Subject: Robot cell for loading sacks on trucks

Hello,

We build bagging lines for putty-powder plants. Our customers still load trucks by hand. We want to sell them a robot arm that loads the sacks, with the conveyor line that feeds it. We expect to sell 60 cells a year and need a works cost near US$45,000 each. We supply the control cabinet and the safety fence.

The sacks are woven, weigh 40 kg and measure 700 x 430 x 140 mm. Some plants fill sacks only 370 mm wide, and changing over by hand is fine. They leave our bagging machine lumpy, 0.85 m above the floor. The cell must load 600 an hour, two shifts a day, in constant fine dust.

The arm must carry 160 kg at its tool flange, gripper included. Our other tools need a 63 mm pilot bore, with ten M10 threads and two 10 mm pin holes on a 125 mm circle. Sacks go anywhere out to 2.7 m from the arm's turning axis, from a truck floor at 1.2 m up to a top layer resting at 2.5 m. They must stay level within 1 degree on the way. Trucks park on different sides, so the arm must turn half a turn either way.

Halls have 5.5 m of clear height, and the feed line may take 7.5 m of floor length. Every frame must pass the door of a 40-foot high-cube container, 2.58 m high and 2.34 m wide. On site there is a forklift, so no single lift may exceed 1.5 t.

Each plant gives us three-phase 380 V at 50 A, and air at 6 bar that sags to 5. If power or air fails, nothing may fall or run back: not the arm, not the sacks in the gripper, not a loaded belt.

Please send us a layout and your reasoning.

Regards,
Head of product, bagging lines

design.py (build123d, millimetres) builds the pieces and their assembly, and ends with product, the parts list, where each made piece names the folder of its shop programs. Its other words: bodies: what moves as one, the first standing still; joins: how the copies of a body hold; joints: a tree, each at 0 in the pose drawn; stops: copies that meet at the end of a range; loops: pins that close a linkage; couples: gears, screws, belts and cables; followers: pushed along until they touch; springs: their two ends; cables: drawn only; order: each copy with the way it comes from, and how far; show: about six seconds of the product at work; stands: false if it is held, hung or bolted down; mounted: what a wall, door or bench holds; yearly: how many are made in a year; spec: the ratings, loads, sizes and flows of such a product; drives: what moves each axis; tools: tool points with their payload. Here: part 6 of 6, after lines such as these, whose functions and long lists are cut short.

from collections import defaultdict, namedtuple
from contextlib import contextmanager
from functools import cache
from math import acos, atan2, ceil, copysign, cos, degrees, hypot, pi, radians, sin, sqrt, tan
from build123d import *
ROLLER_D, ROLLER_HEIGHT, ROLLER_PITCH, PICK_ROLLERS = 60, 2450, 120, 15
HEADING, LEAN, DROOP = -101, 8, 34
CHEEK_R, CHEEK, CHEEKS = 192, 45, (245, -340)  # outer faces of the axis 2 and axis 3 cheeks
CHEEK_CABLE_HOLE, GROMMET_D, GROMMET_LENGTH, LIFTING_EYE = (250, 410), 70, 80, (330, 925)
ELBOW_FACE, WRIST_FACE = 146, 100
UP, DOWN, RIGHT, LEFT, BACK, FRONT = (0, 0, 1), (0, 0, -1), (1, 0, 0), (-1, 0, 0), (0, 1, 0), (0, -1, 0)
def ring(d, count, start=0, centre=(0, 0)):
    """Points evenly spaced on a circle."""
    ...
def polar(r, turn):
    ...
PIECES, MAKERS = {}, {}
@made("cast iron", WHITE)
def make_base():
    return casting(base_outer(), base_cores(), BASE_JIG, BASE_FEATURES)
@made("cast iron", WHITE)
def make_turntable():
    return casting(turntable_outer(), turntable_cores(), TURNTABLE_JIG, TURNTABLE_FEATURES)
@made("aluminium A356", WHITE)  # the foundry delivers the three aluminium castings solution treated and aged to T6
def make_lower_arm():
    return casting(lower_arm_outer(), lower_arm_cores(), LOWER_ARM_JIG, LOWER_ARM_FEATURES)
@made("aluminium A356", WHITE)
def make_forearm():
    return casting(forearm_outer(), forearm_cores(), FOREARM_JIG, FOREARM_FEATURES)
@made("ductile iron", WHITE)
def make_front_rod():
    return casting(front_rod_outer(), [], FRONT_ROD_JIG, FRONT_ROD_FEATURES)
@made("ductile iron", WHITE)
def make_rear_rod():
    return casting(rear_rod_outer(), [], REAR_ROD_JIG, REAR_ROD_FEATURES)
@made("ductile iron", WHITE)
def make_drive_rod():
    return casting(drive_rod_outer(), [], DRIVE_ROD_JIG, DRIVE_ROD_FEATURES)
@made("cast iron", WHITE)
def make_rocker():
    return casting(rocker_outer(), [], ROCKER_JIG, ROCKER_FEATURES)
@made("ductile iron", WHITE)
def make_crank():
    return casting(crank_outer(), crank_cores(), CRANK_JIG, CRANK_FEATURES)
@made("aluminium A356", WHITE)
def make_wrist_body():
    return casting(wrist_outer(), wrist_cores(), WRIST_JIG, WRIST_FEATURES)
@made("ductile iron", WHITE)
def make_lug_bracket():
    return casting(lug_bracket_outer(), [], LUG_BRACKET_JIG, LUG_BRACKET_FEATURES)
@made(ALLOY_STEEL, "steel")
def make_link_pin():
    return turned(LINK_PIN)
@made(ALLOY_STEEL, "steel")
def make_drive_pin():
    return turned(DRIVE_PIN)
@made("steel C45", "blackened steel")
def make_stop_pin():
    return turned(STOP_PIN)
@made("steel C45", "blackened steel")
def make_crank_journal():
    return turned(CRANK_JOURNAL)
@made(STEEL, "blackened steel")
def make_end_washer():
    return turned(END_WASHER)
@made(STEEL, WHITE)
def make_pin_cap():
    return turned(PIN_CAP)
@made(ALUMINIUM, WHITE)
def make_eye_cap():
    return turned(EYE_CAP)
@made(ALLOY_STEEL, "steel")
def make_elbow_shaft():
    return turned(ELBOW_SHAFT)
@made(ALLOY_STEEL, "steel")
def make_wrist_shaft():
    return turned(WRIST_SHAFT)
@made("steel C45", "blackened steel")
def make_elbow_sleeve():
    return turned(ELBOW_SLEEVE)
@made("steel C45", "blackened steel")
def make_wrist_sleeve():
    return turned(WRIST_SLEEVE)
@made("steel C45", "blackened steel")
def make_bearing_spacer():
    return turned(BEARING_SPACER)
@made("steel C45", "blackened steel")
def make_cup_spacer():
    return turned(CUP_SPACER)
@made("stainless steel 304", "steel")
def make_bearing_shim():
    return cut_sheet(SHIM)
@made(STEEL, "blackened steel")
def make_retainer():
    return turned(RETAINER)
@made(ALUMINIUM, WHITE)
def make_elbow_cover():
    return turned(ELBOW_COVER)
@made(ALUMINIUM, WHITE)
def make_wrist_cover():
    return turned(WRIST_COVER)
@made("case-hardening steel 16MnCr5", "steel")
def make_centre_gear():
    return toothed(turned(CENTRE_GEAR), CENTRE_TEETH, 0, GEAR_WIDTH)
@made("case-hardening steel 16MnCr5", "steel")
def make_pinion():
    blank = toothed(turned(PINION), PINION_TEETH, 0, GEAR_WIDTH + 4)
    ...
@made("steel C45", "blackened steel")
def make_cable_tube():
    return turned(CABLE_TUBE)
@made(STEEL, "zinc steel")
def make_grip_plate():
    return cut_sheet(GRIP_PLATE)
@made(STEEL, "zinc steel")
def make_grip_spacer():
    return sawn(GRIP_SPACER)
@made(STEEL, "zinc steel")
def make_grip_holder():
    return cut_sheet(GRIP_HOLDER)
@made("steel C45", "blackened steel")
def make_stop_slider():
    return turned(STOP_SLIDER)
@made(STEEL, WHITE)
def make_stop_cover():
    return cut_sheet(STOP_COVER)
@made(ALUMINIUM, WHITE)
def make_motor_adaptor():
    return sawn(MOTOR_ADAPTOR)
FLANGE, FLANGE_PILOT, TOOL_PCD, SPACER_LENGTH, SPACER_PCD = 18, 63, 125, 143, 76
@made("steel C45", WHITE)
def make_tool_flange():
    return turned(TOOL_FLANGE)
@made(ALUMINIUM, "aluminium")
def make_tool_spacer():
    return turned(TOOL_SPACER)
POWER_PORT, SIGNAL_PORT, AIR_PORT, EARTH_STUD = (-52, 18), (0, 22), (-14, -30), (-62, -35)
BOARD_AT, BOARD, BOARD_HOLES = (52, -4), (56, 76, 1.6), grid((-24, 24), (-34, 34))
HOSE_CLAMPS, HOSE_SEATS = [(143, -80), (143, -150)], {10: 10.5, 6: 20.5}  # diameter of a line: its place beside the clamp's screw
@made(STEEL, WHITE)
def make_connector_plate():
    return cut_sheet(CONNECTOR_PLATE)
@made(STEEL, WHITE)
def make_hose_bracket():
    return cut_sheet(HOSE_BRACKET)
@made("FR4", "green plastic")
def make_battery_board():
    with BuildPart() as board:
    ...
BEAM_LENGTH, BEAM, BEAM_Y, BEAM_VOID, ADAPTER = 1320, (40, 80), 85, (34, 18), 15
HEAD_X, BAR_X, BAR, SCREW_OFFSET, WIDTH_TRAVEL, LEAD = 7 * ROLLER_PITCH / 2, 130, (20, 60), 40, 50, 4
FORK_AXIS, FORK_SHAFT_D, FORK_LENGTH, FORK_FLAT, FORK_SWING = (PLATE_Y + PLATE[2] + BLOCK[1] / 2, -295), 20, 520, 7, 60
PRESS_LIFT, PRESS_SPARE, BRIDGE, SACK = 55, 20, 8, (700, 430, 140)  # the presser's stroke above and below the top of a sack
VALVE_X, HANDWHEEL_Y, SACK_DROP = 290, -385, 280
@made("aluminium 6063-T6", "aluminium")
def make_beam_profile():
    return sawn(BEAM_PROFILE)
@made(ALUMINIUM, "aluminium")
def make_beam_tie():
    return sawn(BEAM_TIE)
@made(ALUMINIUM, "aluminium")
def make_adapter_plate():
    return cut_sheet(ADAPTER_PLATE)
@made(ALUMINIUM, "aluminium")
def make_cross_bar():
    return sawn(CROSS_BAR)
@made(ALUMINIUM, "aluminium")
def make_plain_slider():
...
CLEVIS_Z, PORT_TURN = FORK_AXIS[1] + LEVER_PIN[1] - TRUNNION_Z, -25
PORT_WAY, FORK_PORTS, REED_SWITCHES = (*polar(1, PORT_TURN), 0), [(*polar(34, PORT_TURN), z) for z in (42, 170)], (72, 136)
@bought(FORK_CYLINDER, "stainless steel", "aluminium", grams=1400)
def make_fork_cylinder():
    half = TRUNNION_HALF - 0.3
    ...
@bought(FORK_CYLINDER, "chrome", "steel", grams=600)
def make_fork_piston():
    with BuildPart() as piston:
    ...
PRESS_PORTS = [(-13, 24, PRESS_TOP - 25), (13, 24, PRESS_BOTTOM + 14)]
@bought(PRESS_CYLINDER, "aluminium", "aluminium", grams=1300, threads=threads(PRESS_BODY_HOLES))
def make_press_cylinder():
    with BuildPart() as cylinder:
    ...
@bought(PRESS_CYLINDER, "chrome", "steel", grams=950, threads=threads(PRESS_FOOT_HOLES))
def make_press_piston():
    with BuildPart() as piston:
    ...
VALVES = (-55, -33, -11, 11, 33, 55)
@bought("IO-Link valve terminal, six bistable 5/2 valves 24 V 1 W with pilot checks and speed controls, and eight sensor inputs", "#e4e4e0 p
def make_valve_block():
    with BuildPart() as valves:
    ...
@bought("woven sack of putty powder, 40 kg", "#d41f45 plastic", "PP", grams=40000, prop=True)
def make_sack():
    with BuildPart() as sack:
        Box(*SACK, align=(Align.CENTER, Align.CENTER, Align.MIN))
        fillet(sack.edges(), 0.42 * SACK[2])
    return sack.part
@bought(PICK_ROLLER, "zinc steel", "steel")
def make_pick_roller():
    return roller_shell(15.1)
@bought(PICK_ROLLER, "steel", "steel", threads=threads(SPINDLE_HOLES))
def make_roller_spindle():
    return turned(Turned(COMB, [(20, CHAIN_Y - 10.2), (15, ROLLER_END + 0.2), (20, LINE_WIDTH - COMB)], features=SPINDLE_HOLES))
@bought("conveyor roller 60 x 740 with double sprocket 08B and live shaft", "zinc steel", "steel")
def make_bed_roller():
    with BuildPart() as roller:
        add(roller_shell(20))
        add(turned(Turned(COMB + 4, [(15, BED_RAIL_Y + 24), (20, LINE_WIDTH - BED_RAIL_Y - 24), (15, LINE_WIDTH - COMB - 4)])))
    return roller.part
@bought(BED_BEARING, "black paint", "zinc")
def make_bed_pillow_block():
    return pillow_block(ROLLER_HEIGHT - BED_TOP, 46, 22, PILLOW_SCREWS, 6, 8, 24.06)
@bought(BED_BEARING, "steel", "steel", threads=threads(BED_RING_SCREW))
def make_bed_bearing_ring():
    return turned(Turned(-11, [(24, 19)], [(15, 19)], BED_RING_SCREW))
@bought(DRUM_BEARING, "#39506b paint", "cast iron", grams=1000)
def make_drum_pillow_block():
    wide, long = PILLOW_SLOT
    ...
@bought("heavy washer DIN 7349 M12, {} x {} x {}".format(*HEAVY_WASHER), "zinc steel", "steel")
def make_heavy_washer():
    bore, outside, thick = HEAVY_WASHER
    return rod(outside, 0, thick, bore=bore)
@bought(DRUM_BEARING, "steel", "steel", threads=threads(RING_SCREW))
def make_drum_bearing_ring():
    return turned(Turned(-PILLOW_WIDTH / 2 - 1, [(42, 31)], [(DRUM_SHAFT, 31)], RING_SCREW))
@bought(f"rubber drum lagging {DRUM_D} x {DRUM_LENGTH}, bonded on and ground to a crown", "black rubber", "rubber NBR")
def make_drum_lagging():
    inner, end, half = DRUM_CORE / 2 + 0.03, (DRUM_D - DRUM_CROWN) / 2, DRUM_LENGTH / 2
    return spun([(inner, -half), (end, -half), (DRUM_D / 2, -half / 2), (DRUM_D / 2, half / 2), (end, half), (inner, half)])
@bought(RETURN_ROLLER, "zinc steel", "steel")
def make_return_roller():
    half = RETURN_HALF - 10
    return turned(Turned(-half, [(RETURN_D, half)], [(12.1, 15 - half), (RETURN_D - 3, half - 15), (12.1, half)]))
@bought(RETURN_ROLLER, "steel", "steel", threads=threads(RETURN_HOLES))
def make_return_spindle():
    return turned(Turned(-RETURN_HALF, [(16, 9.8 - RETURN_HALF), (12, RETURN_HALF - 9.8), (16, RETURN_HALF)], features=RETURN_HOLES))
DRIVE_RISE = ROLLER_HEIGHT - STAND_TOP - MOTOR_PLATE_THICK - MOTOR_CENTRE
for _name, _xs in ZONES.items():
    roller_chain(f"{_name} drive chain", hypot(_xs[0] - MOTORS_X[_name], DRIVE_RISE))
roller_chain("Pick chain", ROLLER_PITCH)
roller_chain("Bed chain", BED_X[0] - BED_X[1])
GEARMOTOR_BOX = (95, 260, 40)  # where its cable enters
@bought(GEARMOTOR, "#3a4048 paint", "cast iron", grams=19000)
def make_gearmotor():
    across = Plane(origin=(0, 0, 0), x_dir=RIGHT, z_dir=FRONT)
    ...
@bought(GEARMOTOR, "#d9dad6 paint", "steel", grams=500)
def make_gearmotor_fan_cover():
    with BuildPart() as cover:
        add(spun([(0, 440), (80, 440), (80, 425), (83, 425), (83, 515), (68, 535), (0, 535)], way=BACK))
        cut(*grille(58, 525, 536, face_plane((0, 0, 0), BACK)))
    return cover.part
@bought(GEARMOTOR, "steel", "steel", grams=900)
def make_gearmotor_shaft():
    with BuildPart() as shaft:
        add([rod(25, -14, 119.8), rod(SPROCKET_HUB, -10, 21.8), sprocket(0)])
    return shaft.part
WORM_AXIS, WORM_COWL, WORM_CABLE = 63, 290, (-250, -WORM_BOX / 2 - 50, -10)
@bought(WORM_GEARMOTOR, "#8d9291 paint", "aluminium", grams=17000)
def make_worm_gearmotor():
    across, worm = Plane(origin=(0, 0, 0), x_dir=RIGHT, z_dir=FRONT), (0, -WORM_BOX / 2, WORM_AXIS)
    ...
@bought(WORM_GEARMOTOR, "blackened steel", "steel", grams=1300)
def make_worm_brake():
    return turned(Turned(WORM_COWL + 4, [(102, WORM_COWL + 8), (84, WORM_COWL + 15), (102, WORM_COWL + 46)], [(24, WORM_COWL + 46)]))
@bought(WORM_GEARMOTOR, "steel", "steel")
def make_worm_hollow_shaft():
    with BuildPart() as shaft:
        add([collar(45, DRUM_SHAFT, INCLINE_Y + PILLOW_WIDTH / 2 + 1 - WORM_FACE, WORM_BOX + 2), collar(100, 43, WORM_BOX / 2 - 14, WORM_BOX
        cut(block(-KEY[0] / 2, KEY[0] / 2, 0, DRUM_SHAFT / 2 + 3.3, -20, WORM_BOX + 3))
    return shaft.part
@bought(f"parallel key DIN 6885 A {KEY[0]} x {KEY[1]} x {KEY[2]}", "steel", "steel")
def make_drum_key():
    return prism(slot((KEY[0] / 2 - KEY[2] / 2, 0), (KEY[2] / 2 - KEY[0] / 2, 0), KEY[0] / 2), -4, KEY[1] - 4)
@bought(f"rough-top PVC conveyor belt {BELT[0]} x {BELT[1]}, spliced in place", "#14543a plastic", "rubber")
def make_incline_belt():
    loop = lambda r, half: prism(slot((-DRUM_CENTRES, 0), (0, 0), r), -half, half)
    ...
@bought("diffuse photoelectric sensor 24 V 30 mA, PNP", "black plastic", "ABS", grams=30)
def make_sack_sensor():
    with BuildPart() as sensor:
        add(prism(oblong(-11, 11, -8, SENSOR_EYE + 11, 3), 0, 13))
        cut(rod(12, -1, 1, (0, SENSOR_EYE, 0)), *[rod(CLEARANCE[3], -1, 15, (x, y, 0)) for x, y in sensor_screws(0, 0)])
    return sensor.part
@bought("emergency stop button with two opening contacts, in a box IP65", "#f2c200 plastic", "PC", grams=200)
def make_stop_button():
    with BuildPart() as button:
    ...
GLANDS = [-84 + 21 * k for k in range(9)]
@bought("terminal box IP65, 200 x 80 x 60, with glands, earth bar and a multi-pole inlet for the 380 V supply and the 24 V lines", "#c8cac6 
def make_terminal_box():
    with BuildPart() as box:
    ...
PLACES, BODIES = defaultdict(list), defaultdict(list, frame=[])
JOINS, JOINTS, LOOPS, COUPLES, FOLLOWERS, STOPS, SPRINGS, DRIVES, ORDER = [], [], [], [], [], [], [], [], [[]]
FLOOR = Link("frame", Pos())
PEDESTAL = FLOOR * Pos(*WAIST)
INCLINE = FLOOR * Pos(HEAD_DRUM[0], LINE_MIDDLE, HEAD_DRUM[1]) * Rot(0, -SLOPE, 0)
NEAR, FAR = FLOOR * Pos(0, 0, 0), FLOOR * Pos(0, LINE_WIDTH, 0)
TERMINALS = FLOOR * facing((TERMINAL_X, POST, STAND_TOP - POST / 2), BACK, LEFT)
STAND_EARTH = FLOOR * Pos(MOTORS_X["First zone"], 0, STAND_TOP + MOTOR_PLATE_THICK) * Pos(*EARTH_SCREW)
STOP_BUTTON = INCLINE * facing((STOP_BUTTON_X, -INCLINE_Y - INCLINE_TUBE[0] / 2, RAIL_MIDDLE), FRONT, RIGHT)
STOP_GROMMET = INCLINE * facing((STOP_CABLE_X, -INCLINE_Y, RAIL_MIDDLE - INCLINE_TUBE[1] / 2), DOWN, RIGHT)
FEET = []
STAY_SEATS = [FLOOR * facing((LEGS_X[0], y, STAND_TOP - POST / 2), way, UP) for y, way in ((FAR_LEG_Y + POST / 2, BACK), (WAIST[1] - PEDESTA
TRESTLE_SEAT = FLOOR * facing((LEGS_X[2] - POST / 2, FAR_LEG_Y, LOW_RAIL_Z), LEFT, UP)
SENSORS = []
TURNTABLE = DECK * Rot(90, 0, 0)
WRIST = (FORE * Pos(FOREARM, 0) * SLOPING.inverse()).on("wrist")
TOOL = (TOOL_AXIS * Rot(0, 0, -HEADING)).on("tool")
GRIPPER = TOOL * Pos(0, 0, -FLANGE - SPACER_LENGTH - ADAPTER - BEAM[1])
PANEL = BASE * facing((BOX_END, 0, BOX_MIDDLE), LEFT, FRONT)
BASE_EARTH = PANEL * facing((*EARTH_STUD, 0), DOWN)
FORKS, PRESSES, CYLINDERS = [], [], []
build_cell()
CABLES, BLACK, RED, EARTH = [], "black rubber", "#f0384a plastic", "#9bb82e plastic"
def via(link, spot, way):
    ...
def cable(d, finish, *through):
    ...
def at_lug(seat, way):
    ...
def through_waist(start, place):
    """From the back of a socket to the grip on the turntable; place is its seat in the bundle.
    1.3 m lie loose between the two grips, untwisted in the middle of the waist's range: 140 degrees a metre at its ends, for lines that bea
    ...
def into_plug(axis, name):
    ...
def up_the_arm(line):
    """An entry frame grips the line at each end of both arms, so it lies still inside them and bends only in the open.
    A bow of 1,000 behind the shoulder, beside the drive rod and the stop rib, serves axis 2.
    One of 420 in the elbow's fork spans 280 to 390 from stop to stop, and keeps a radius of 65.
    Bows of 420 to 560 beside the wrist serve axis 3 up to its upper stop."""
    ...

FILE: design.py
def lay_arm_cables():
    for name, d, port, spread, seats in (("Power", 13, POWER_PORT, 20, (3, 1, 9, 7)), ("Encoder", 7, SIGNAL_PORT, 16, (4, 2, 0, 8))):
        waist, forearm, shoulder, tool = (through_waist((x, y, -19), seat) for (x, y), seat in zip(ring(spread, 4, 45, port), seats))
        out = 20 * (name == "Encoder")
        cable(d, BLACK, *waist, via(TURNTABLE, (-25, 560 + out, -110), (-0.2, 0.6, -1)), via(TURNTABLE, (-95, 625 + 2 * out, -210), LEFT), into_plug("waist", name))
        for axis, start, cheek, s in (("shoulder", shoulder, CHEEKS[0], 1), ("forearm", forearm, CHEEKS[1], -1)):
            x, y = CHEEK_CABLE_HOLE[0] - out / 2, CHEEK_CABLE_HOLE[1] - 8 + out
            cable(d, BLACK, *start, via(TURNTABLE, (62 - out, 522, (66 + out / 2) * s), (0.8, 0, s)), via(TURNTABLE, (142 - out, 448, 118 * s), (1, -0.7, 0.4 * s)),
                  via(TURNTABLE, (x, y, cheek - (CHEEK + 5) * s), (0.15, 0, s)),
                  via(TURNTABLE, (x, y, cheek + 30 * s), (0, 0, s)), via(TURNTABLE, (x + 35, y + 30 - 1.5 * out, cheek + (190 + 2 * out) * s), (0.1, 0.4, s)), into_plug(axis, name))
        cable(min(d, 10), BLACK, *tool, *up_the_arm(name), via(WRIST, (95, 175 + out, -195), (1, -0.4, -1)), via(WRIST, (200, 100 + 2 * out, out - 235), (1, -0.8, 0.5)), into_plug("tool", name))
    for line, finish, start, seat, shift in (("Air", RED, (*AIR_PORT, -15), 5, 0), ("Valves", BLACK, (*SIGNAL_PORT, -19), 6, 11)):
        d = ARM_LINES[line][1]
        clamped = [via(WRIST, (x + HOSE_SEATS[d], y + end, -WRIST_FACE - 12), FRONT) for (x, y), end in zip(HOSE_CLAMPS, (10, -10))]
        slack = [via(GRIPPER, (150, 130 + shift, 175 - shift), (0.4, 1, -0.4)), via(GRIPPER, (265 + shift, 190 + shift, 225), (0.6, -0.2, 1)),
                 via(GRIPPER, (245, 85, 285 + shift), (-0.7, -1, -0.1)), via(GRIPPER, (185 - shift, 10 - 4 * shift, 175), (0, -0.2, -1))]  # for axis 4
        cable(d, finish, *through_waist(start, seat), *up_the_arm(line), via(WRIST, (105 + shift, 85, -155 - shift / 2), (0.55, -1, 0.1)), *clamped, *slack, via(GRIPPER, (VALVE_X - 34, -4 * shift, BEAM[1] + 20), RIGHT))
    cable(3, BLACK, via(PANEL, (BOARD_AT[0] + 21, BOARD_AT[1], -13.7), DOWN), via(PANEL, (BOARD_AT[0] - 10, 10, -52), (-1, 0.3, 0)), via(PANEL, (SIGNAL_PORT[0] + 11, SIGNAL_PORT[1], -19), UP))
    cable(5, EARTH, via(PANEL, (POWER_PORT[0], POWER_PORT[1] - 17, -22), DOWN), via(PANEL, (-52, -17, -45), FRONT), at_lug(BASE_EARTH, DOWN))


def lay_air_tubes():
    """Two tubes to each cylinder, and the lead of each fork cylinder's reed switches."""
    right_far, right_near, left_far, left_near = CYLINDERS
    switch_lead = (*polar(28, PORT_TURN), REED_SWITCHES[1])
    for k, (fork_port, press_port) in enumerate(zip([*FORK_PORTS, switch_lead], [*PRESS_PORTS, None])):
        d, finish, x, top = (8, RED, VALVE_X - 16 + 32 * k, 80) if press_port else (3, BLACK, VALVE_X, 66)
        rise, shift = (30 * k, 11 * k) if press_port else (15, 19)
        valve = lambda n: via(GRIPPER, (x, VALVES[n], BEAM[1] + top), UP)
        to_fork = lambda link: [via(link, (104 - 14 * k, -46, 215), (0.15, 0.2, -1)), via(link, Vector(fork_port) + Vector(PORT_WAY) * 16, -Vector(PORT_WAY))]
        to_press = lambda s: [via(GRIPPER, (s * HEAD_X + press_port[0], 40, BEAM[1]), DOWN), via(GRIPPER, (s * HEAD_X + press_port[0], 48, -5), (0, 0.3, -1)),
                              via(GRIPPER, (s * HEAD_X + press_port[0], 76, press_port[2] + 38), DOWN), via(GRIPPER, Vector(press_port) + Vector(s * HEAD_X, 14, 0), FRONT)]
        across = lambda y: [via(GRIPPER, (215, y, 250 + rise), LEFT), via(GRIPPER, (135 - shift, y, 150), DOWN), via(GRIPPER, (140 - shift / 2, y, 60), DOWN), via(GRIPPER, (70, y, -18 - shift), LEFT),
                            via(GRIPPER, (-130, y, -18 - shift), LEFT), via(GRIPPER, (-205 - shift, y, 70), (-0.2, 0, 1))]
        cable(d, finish, valve(0), via(GRIPPER, (x + 15, -180, 235 + rise), FRONT), *to_fork(right_near))
        cable(d, finish, valve(5), via(GRIPPER, (x + 90, 180, 235 + rise), (0.8, 1, 0)), *to_fork(right_far))
        cable(d, finish, valve(1), *across(VALVES[1]), via(GRIPPER, (-350, -180, 165 + rise), (-1, -1, 0)), *to_fork(left_near))
        cable(d, finish, valve(2), *across(VALVES[2]), via(GRIPPER, (-270, 130, 165 + rise), (-0.4, 1, 0)), *to_fork(left_far))
        if press_port:
            cable(d, finish, valve(4), via(GRIPPER, (x + 70, 36, 245 - rise), RIGHT), *to_press(1))
            cable(d, finish, valve(3), *across(VALVES[3]), via(GRIPPER, (-320, 25, 150 + rise), LEFT), *to_press(-1))


def lay_line_cables():
    under = STAND_TOP - POST

    def along_stand(x, k):
        """Tied along the near rail, then under it and down into a gland of the terminal box."""
        gland, cross, y, z = TERMINAL_X - GLANDS[k], TERMINAL_X + 160 + 10 * k, -6 - 10 * (k % 2), under + 40 - 10 * (k // 2)
        run = [via(FLOOR, (x, y, z), RIGHT), via(FLOOR, (cross - 90, y, z), RIGHT)] if x < TERMINAL_X else []
        return [*run, via(FLOOR, (cross + (-20 if run else 20), y - 6, under - 4), (0.5 if run else -0.5, 0.4, -1)), via(FLOOR, (cross, 60, under - 24), BACK), via(FLOOR, (cross, 122 + 5 * k, under + 35), UP),
                via(FLOOR, ((cross + gland) / 2, 135 + 5 * k, STAND_TOP + 45 + 5 * k), LEFT), via(TERMINALS, (GLANDS[k], 56, 30), FRONT)]

    for sensor, k in zip(SENSORS, (3, 6, 2)):
        x, y, z = sensor.point(0, -8, 10)
        drop = [via(FLOOR, (x, y - 35, z - 22), FRONT), via(FLOOR, (x, 20, z - 22), FRONT), via(FLOOR, (x, -25, z - 80), (0, -0.1, -1))] * (y > 0)
        hang = [(x + 25, -30, 2250), (x + 65, -25, 2060)] if x > TERMINAL_X else [(x - 30, -30, 2250), (x - 60, -22, STAND_TOP + 60)]
        back = [via(FLOOR, (x - 70, -12, under + 45), (-1, 0, -0.4))] * (x > TERMINAL_X)
        cable(6, BLACK, via(sensor, (0, -8, 10), FRONT), *drop, *[via(FLOOR, spot, DOWN) for spot in hang], *back, *along_stand(x + 60, k))
    for k, x in zip((7, 1, 4), MOTORS_X.values()):
        start = Vector(GEARMOTOR_BOX) + Vector(x, DRIVE_CHAIN_Y, ROLLER_HEIGHT - DRIVE_RISE)
        if x > TERMINAL_X:
            way = [via(FLOOR, (x + 105, 290, STAND_TOP + 215), (-0.2, -0.4, 1)), via(FLOOR, (x - 60, 240, STAND_TOP + 250), (-1, -0.2, -0.1)), via(TERMINALS, (GLANDS[k], 56, 30), FRONT)]
        else:
            way = [via(FLOOR, (x + 112, 200, STAND_TOP + 22), FRONT), via(FLOOR, (x + 118, -8, STAND_TOP + 4), (0.3, -0.6, -1)), *along_stand(x + 230, k)]
        cable(9, BLACK, via(FLOOR, start, FRONT), *way)
    cable(5, EARTH, at_lug(STAND_EARTH, UP), via(STAND_EARTH, (-220, 45, 120), LEFT), via(TERMINALS, (GLANDS[0], 56, 30), FRONT))
    worm = INCLINE * Pos(0, -WORM_FACE, 0)
    cable(9, BLACK, via(worm, WORM_CABLE, DOWN), via(FLOOR, (-3370, -50, 2100), (0.3, 0.1, -1)), *along_stand(-3130, 5))
    inside = [via(INCLINE, (x, -INCLINE_Y, RAIL_MIDDLE - 12), RIGHT) for x in (STOP_BUTTON_X + 40, STOP_CABLE_X - 40)]
    cable(6, BLACK, via(STOP_BUTTON, (0, 0, 0), DOWN), *inside, via(STOP_GROMMET, (0, 0, -6), UP), via(STOP_GROMMET, (0, 0, 4), UP), via(FLOOR, (-3170, -25, 2080), (0, -0.1, -1)), *along_stand(-3060, 8))


lay_arm_cables()
lay_air_tubes()
lay_line_cables()

def copies(name):
    piece = MAKERS[name]()
    return [place * piece for place in PLACES[name]]


if __name__ == "__main__":
    assembly = Compound(children=[
        *copies("Base"),  # Base
        *copies("Turntable"),  # Turntable
        *copies("Lower arm"),  # Lower arm
        *copies("Forearm"),  # Forearm
        *copies("Front rod"),  # Front rod
        *copies("Rear rod"),  # Rear rod
        *copies("Drive rod"),  # Drive rod
        *copies("Rocker"),  # Rocker
        *copies("Crank"),  # Crank
        *copies("Wrist body"),  # Wrist body
        *copies("Lug bracket"),  # Lug bracket
        *copies("Link pin"),  # Link pin
        *copies("Drive pin"),  # Drive pin
        *copies("Stop pin"),  # Stop pin
        *copies("Crank journal"),  # Crank journal
        *copies("End washer"),  # End washer
        *copies("Pin cap"),  # Pin cap
        *copies("Eye cap"),  # Eye cap
        *copies("Elbow shaft"),  # Elbow shaft
        *copies("Wrist shaft"),  # Wrist shaft
        *copies("Elbow sleeve"),  # Elbow sleeve
        *copies("Wrist sleeve"),  # Wrist sleeve
        *copies("Bearing spacer"),  # Bearing spacer
        *copies("Cup spacer"),  # Cup spacer
        *copies("Bearing shim"),  # Bearing shim
        *copies("Retainer"),  # Retainer
        *copies("Elbow cover"),  # Elbow cover
        *copies("Wrist cover"),  # Wrist cover
        *copies("Centre gear"),  # Centre gear
        *copies("Pinion"),  # Pinion
        *copies("Cable tube"),  # Cable tube
        *copies("Grip plate"),  # Grip plate
        *copies("Grip spacer"),  # Grip spacer
        *copies("Grip holder"),  # Grip holder
        *copies("Stop slider"),  # Stop slider
        *copies("Stop cover"),  # Stop cover
        *copies("Motor adaptor"),  # Motor adaptor
        *copies("Tool flange"),  # Tool flange
        *copies("Tool spacer"),  # Tool spacer
        *copies("Connector plate"),  # Connector plate
        *copies("Hose bracket"),  # Hose bracket
        *copies("Battery board"),  # Battery board
        *copies("Beam profile"),  # Beam profile
        *copies("Beam tie"),  # Beam tie
        *copies("Adapter plate"),  # Adapter plate
        *copies("Cross bar"),  # Cross bar
        *copies("Plain slider"),  # Plain slider
        *copies("Nut slider"),  # Nut slider
        *copies("Screw bracket"),  # Screw bracket
        *copies("Side plate"),  # Side plate
        *copies("Fork block"),  # Fork block
        *copies("Fork shaft"),  # Fork shaft
        *copies("Tine"),  # Tine
        *copies("Fork lever"),  # Fork lever
        *copies("Trunnion angle"),  # Trunnion angle
        *copies("Cylinder bridge"),  # Cylinder bridge
        *copies("Presser plate"),  # Presser plate
        *copies("Foot plate"),  # Foot plate
        *copies("Pedestal plate"),  # Pedestal plate
        *copies("Splice pad"),  # Splice pad
        *copies("Splice plate"),  # Splice plate
        *copies("Post pad"),  # Post pad
        *copies("Post foot"),  # Post foot
        *copies("Pedestal leg"),  # Pedestal leg
        *copies("Raked leg"),  # Raked leg
        *copies("Pedestal beam"),  # Pedestal beam
        *copies("Pedestal tie"),  # Pedestal tie
        *copies("Upper rung"),  # Upper rung
        *copies("Middle rung"),  # Middle rung
        *copies("Lower rung"),  # Lower rung
        *copies("Pedestal stay"),  # Pedestal stay
        *copies("Stand rail"),  # Stand rail
        *copies("Stand tie"),  # Stand tie
        *copies("Stand leg"),  # Stand leg
        *copies("Outrigger"),  # Outrigger
        *copies("Low rail"),  # Low rail
        *copies("Bay rail"),  # Bay rail
        *copies("Low tie"),  # Low tie
        *copies("Trestle rail"),  # Trestle rail
        *copies("Trestle leg"),  # Trestle leg
        *copies("Trestle beam"),  # Trestle beam
        *copies("Comb plate"),  # Comb plate
        *copies("End plate"),  # End plate
        *copies("End skirt"),  # End skirt
        *copies("Motor plate"),  # Motor plate
        *copies("Pick post"),  # Pick post
        *copies("Pick rail"),  # Pick rail
        *copies("Pick tie"),  # Pick tie
        *copies("Bed rail"),  # Bed rail
        *copies("Bed leg"),  # Bed leg
        *copies("Bed tie"),  # Bed tie
        *copies("Gantry post"),  # Gantry post
        *copies("Gantry beam"),  # Gantry beam
        *copies("Guide post"),  # Guide post
        *copies("Stop rod"),  # Stop rod
        *copies("Spring post"),  # Spring post
        *copies("Cage spring"),  # Cage spring
        *copies("Stay bush"),  # Stay bush
        *copies("Stay plate"),  # Stay plate
        *copies("Pivot stud"),  # Pivot stud
        *copies("Bed guide"),  # Bed guide
        *copies("Guide mouth"),  # Guide mouth
        *copies("Guide extension"),  # Guide extension
        *copies("Cage disc"),  # Cage disc
        *copies("Roller arm"),  # Roller arm
        *copies("Axle spacer"),  # Axle spacer
        *copies("Guide stay"),  # Guide stay
        *copies("Cage axle"),  # Cage axle
        *copies("Cage hub"),  # Cage hub
        *copies("Cage bar"),  # Cage bar
        *copies("Incline rail"),  # Incline rail
        *copies("Rail sleeve"),  # Rail sleeve
        *copies("Head post"),  # Head post
        *copies("Trestle post"),  # Trestle post
        *copies("Tail post"),  # Tail post
        *copies("Incline tie"),  # Incline tie
        *copies("Guide stud"),  # Guide stud
        *copies("Drum tube"),  # Drum tube
        *copies("Take up rail"),  # Take up rail
        *copies("Jack lug"),  # Jack lug
        *copies("Nut bar"),  # Nut bar
        *copies("Slider bed"),  # Slider bed
        *copies("Drum disc"),  # Drum disc
        *copies("Tail guard"),  # Tail guard
        *copies("Nip cheek"),  # Nip cheek
        *copies("Tail cover"),  # Tail cover
        *copies("Incline guide"),  # Incline guide
        *copies("Head shaft"),  # Head shaft
        *copies("Tail shaft"),  # Tail shaft
        *copies("Standoff"),  # Standoff
        *copies("Bulkhead nut"),  # Bulkhead nut
        *copies("Cage bearing outer"),  # Cage bearing outer
        *copies("Cage bearing inner"),  # Cage bearing inner
        *copies("Eye seal"),  # Eye seal
        *copies("Hub seal"),  # Hub seal
        *copies("Tube seal"),  # Tube seal
        *copies("Eye bearing cup"),  # Eye bearing cup
        *copies("Eye bearing cone"),  # Eye bearing cone
        *copies("Hub bearing cup"),  # Hub bearing cup
        *copies("Hub bearing cone"),  # Hub bearing cone
        *copies("Support bearing outer"),  # Support bearing outer
        *copies("Support bearing inner"),  # Support bearing inner
        *copies("Gear bearing outer"),  # Gear bearing outer
        *copies("Gear bearing inner"),  # Gear bearing inner
        *copies("Stop sleeve"),  # Stop sleeve
        *copies("Shoulder buffer"),  # Shoulder buffer
        *copies("Grease nipple"),  # Grease nipple
        *copies("Cheek grommet"),  # Cheek grommet
        *copies("Tube grommet"),  # Tube grommet
        *copies("Cable grip"),  # Cable grip
        *copies("Cable entry"),  # Cable entry
        *copies("Rail grommet"),  # Rail grommet
        *copies("Cable tie"),  # Cable tie
        *copies("Earth lock washer"),  # Earth lock washer
        *copies("Earth lug"),  # Earth lug
        *copies("Hose clamp"),  # Hose clamp
        *copies("Servo housing"),  # Servo housing
        *copies("Servo cover"),  # Servo cover
        *copies("Servo stator"),  # Servo stator
        *copies("Servo rotor"),  # Servo rotor
        *copies("Servo bearing"),  # Servo bearing
        *copies("Servo brake"),  # Servo brake
        *copies("Servo encoder"),  # Servo encoder
        *copies("Wrist servo housing"),  # Wrist servo housing
        *copies("Wrist servo cover"),  # Wrist servo cover
        *copies("Wrist servo stator"),  # Wrist servo stator
        *copies("Wrist servo rotor"),  # Wrist servo rotor
        *copies("Wrist servo bearing"),  # Wrist servo bearing
        *copies("Wrist servo brake"),  # Wrist servo brake
        *copies("Wrist servo encoder"),  # Wrist servo encoder
        *copies("Power plug"),  # Power plug
        *copies("Encoder plug"),  # Encoder plug
        *copies("Power socket"),  # Power socket
        *copies("Signal socket"),  # Signal socket
        *copies("Air bulkhead"),  # Air bulkhead
        *copies("Waist reducer case"),  # Waist reducer case
        *copies("Waist reducer carrier"),  # Waist reducer carrier
        *copies("Waist reducer disc"),  # Waist reducer disc
        *copies("Waist reducer crankshaft"),  # Waist reducer crankshaft
        *copies("Waist reducer input gear"),  # Waist reducer input gear
        *copies("Waist reducer main bearing"),  # Waist reducer main bearing
        *copies("Waist reducer oil seal"),  # Waist reducer oil seal
        *copies("Arm reducer case"),  # Arm reducer case
        *copies("Arm reducer carrier"),  # Arm reducer carrier
        *copies("Arm reducer disc"),  # Arm reducer disc
        *copies("Arm reducer crankshaft"),  # Arm reducer crankshaft
        *copies("Arm reducer input gear"),  # Arm reducer input gear
        *copies("Arm reducer main bearing"),  # Arm reducer main bearing
        *copies("Arm reducer oil seal"),  # Arm reducer oil seal
        *copies("Wrist reducer case"),  # Wrist reducer case
        *copies("Wrist reducer carrier"),  # Wrist reducer carrier
        *copies("Wrist reducer disc"),  # Wrist reducer disc
        *copies("Wrist reducer crankshaft"),  # Wrist reducer crankshaft
        *copies("Wrist reducer input gear"),  # Wrist reducer input gear
        *copies("Wrist reducer main bearing"),  # Wrist reducer main bearing
        *copies("Wrist reducer oil seal"),  # Wrist reducer oil seal
        *copies("T-nut"),  # T-nut
        *copies("Beam cap"),  # Beam cap
        *copies("Nut slider liner"),  # Nut slider liner
        *copies("Plain slider liner"),  # Plain slider liner
        *copies("Lead screw"),  # Lead screw
        *copies("Lead nut"),  # Lead nut
        *copies("Lock screw"),  # Lock screw
        *copies("Handwheel"),  # Handwheel
        *copies("Fork bush"),  # Fork bush
        *copies("Lever bush"),  # Lever bush
        *copies("Trunnion bush"),  # Trunnion bush
        *copies("Clevis clip"),  # Clevis clip
        *copies("Clevis pin"),  # Clevis pin
        *copies("Fork cylinder"),  # Fork cylinder
        *copies("Fork piston"),  # Fork piston
        *copies("Press cylinder"),  # Press cylinder
        *copies("Press piston"),  # Press piston
        *copies("Valve block"),  # Valve block
        *copies("Sack"),  # Sack
        *copies("Pick roller"),  # Pick roller
        *copies("Roller spindle"),  # Roller spindle
        *copies("Bed roller"),  # Bed roller
        *copies("Bed pillow block"),  # Bed pillow block
        *copies("Bed bearing ring"),  # Bed bearing ring
        *copies("Drum pillow block"),  # Drum pillow block
        *copies("Heavy washer"),  # Heavy washer
        *copies("Drum bearing ring"),  # Drum bearing ring
        *copies("Drum lagging"),  # Drum lagging
        *copies("Return roller"),  # Return roller
        *copies("Return spindle"),  # Return spindle
        *copies("First zone drive chain"),  # First zone drive chain
        *copies("Second zone drive chain"),  # Second zone drive chain
        *copies("Bed drive chain"),  # Bed drive chain
        *copies("Pick chain"),  # Pick chain
        *copies("Bed chain"),  # Bed chain
        *copies("Gearmotor"),  # Gearmotor
        *copies("Gearmotor fan cover"),  # Gearmotor fan cover
        *copies("Gearmotor shaft"),  # Gearmotor shaft
        *copies("Worm gearmotor"),  # Worm gearmotor
        *copies("Worm brake"),  # Worm brake
        *copies("Worm hollow shaft"),  # Worm hollow shaft
        *copies("Drum key"),  # Drum key
        *copies("Incline belt"),  # Incline belt
        *copies("Sack sensor"),  # Sack sensor
        *copies("Stop button"),  # Stop button
        *copies("Terminal box"),  # Terminal box
        *copies("Washer M12"),  # Washer M12
        *copies("Hexagon bolt M12x25"),  # Hexagon bolt M12x25
        *copies("Hexagon bolt M8x16"),  # Hexagon bolt M8x16
        *copies("Hexagon bolt M10x40"),  # Hexagon bolt M10x40
        *copies("Washer M10"),  # Washer M10
        *copies("Nut M10"),  # Nut M10
        *copies("Set screw M4x4"),  # Set screw M4x4
        *copies("Hexagon bolt M10x20"),  # Hexagon bolt M10x20
        *copies("Cap screw M6x16"),  # Cap screw M6x16
        *copies("Set screw M6x6"),  # Set screw M6x6
        *copies("Hexagon bolt M12x40"),  # Hexagon bolt M12x40
        *copies("Hexagon bolt M8x65"),  # Hexagon bolt M8x65
        *copies("Nut M8"),  # Nut M8
        *copies("Hexagon bolt M8x80"),  # Hexagon bolt M8x80
        *copies("Cap screw M5x8"),  # Cap screw M5x8
        *copies("Hexagon bolt M10x25"),  # Hexagon bolt M10x25
        *copies("Countersunk screw M12x30"),  # Countersunk screw M12x30
        *copies("Washer M8"),  # Washer M8
        *copies("Hexagon bolt M8x20"),  # Hexagon bolt M8x20
        *copies("Cap screw M4x8"),  # Cap screw M4x8
        *copies("Button screw M8x25"),  # Button screw M8x25
        *copies("Button screw M6x12"),  # Button screw M6x12
        *copies("Nut M6"),  # Nut M6
        *copies("Hexagon bolt M10x70"),  # Hexagon bolt M10x70

        *copies("Cap screw M3x16"),  # Cap screw M3x16
        *copies("Hexagon bolt M10x30"),  # Hexagon bolt M10x30
        *copies("Hexagon bolt M8x35"),  # Hexagon bolt M8x35
        *copies("Hexagon bolt M6x10"),  # Hexagon bolt M6x10
        *copies("Dowel 20x40"),  # Dowel 20x40
        *copies("O-ring 160"),  # O-ring 160
        *copies("O-ring 375"),  # O-ring 375
        *copies("Cap screw M6x35"),  # Cap screw M6x35
        *copies("Cap screw M12x55"),  # Cap screw M12x55
        *copies("Cap screw M6x30"),  # Cap screw M6x30
        *copies("Set screw M8x12"),  # Set screw M8x12
        *copies("Countersunk screw M10x30"),  # Countersunk screw M10x30
        *copies("Cap screw M16x55"),  # Cap screw M16x55
        *copies("Cap screw M6x50"),  # Cap screw M6x50
        *copies("O-ring 119"),  # O-ring 119
        *copies("Cap screw M12x35"),  # Cap screw M12x35
        *copies("Cap screw M3x6"),  # Cap screw M3x6
        *copies("Hexagon bolt M6x12"),  # Hexagon bolt M6x12
        *copies("Cap screw M6x12"),  # Cap screw M6x12
        *copies("O-ring 260"),  # O-ring 260
        *copies("O-ring 323"),  # O-ring 323
        *copies("Diamond pin 16x32"),  # Diamond pin 16x32
        *copies("Cap screw M5x20"),  # Cap screw M5x20
        *copies("Cap screw M16x160"),  # Cap screw M16x160
        *copies("Cap screw M12x90"),  # Cap screw M12x90
        *copies("Cap screw M12x100"),  # Cap screw M12x100
        *copies("Cap screw M16x150"),  # Cap screw M16x150
        *copies("Dowel 16x40"),  # Dowel 16x40
        *copies("Diamond pin 16x40"),  # Diamond pin 16x40
        *copies("Cap screw M16x65"),  # Cap screw M16x65
        *copies("Countersunk screw M5x16"),  # Countersunk screw M5x16
        *copies("Countersunk screw M6x20"),  # Countersunk screw M6x20
        *copies("O-ring 50"),  # O-ring 50
        *copies("O-ring 155"),  # O-ring 155
        *copies("Cap screw M8x35"),  # Cap screw M8x35
        *copies("O-ring 115"),  # O-ring 115
        *copies("Cap screw M8x25"),  # Cap screw M8x25
        *copies("Diamond pin 8x16"),  # Diamond pin 8x16
        *copies("Diamond pin 10x20"),  # Diamond pin 10x20
        *copies("Cap screw M10x25"),  # Cap screw M10x25
        *copies("Diamond pin 12x24"),  # Diamond pin 12x24
        *copies("Cap screw M4x20"),  # Cap screw M4x20
        *copies("Countersunk screw M12x40"),  # Countersunk screw M12x40
        *copies("Countersunk screw M12x70"),  # Countersunk screw M12x70
        *copies("Cap screw M8x45"),  # Cap screw M8x45
        *copies("Cap screw M8x20"),  # Cap screw M8x20
        *copies("Cap screw M8x70"),  # Cap screw M8x70
        *copies("Dowel 8x32"),  # Dowel 8x32
        *copies("Set screw M6x12"),  # Set screw M6x12
        *copies("Set screw M5x8"),  # Set screw M5x8
        *copies("Cap screw M6x20"),  # Cap screw M6x20
        *copies("Cap screw M6x45"),  # Cap screw M6x45
        *copies("Cap screw M10x40"),  # Cap screw M10x40
        *copies("Cap screw M20x55"),  # Cap screw M20x55
    ])

OPEN, RAISED = dict.fromkeys(FORKS, FORK_SWING), dict.fromkeys(PRESSES, PRESS_LIFT)
product = {
    "name": "Four-axis sack-loading robot with raised infeed line",
    "yearly": 60,
    "pieces": PIECES,
    "bodies": dict(BODIES),
    "joins": JOINS,
    "joints": JOINTS,
    "stops": STOPS,
    "springs": SPRINGS,
    "loops": LOOPS,
    "couples": COUPLES,
    "followers": FOLLOWERS,
    "drives": DRIVES,
    # With 160 kg in all, axis 2 holds 4,390 N m at the most and axis 3 holds 3,100. The drives' speeds are top speeds, at 3,000 rpm of the motors;
    # these give their rated torque up to 1,500 rpm, so axis 2 lifts the full load at full stretch at 53 degrees a second, with 5 kW, and reaches that in 0.3 s.
    "tools": [{"on": "Tool flange-1", "at": TOOL.point(0, 0, -FLANGE), "payload_kg": 160}],
    # Rails. All come from the control cabinet, which stands apart and is left out. Its feed is 3 x 380 V, 50 A, 33 kVA: all 21.4 kW of motors at their rating draw 44 A,
    # and a usual cycle takes 10 kVA for the arm and 4 for the conveyors. It has a breaker for each rail, and its two-channel stop circuit
    # takes the torque off every drive, drops the brakes of the arm and of the incline, and opens the conveyors' contactor.
    #   380 V, 20 A rated and 50 A peak each, from three servo drives: power socket, 4 x 4 mm2 cables, waist, shoulder and forearm motors.
    #   380 V, 5 A rated and 15 A peak, from the fourth drive: power socket, a 4 x 1.5 mm2 cable through both arms, tool motor.
    #   24 V, 1 A a brake, from each drive's brake output: two more cores in that motor's power cable.
    #   5 V, 0.15 A an encoder, from each drive's feedback port: signal socket, one shielded cable to each encoder plug.
    #   3.6 V, 65 uA an encoder, from the AA lithium cell on the battery board (a year without mains): a lead to the signal socket, two cores in each encoder cable.
    #   24 V, 0.5 A, from the PLC's IO-Link port (class B): signal socket, a 5 x 0.34 mm2 cable through both arms to the valve terminal; a three-core lead from there to each fork cylinder's two reed switches.
    #   380 V, 2 A to each geared motor under the rollers and 2.8 A to the incline's, from four inverters: terminal box, 4 x 1.5 mm2 cables.
    #   24 V, 1 A to the incline's brake, from its inverter's brake relay through a pole of the conveyors' contactor: terminal box, two more cores in that motor's cable.
    #   24 V, 30 mA a sack sensor, to the PLC's inputs: terminal box, one cable each.
    #   24 V, 50 mA a channel, from the safety relay: terminal box, a four-core cable inside the incline's rail to the two contacts of the stop button at its loading end.
    #   Earth: a core of each motor cable; a lead from the power socket to the stud on the base, and one from the terminal box to the stand.
    "cables": CABLES,
    "order": ORDER[0],
    "show": [
        {"move": {"forearm": 22, "shoulder": -4, "head drum": 200, "bed": 300}, "seconds": 1},
        {"move": {"waist": -HEADING, "tool": -90 + HEADING, "head drum": 900, "bed": 1300, "first zone": 1000, "second zone": 1000}, "seconds": 2},
        {"move": {"shoulder": 52, "forearm": -22}, "seconds": 1.3},
        {"move": OPEN, "seconds": 0.5},
        {"move": {"sack 1": SACK_DROP, "sack 2": SACK_DROP, **RAISED}, "seconds": 0.4},
    ],
    "stands": False,
    "mounted": FEET,  # four M16 floor anchors each, which belong to the building; the pedestal is levelled with shims under them
    # The mass is an estimate: about 1,200 kg for the arm, 80 for the gripper, 1,700 for pedestal, stand and conveyors.
    "spec": {"grams": 2980000, "mates": [["Tool flange-1", "PCD 125"]]},
}
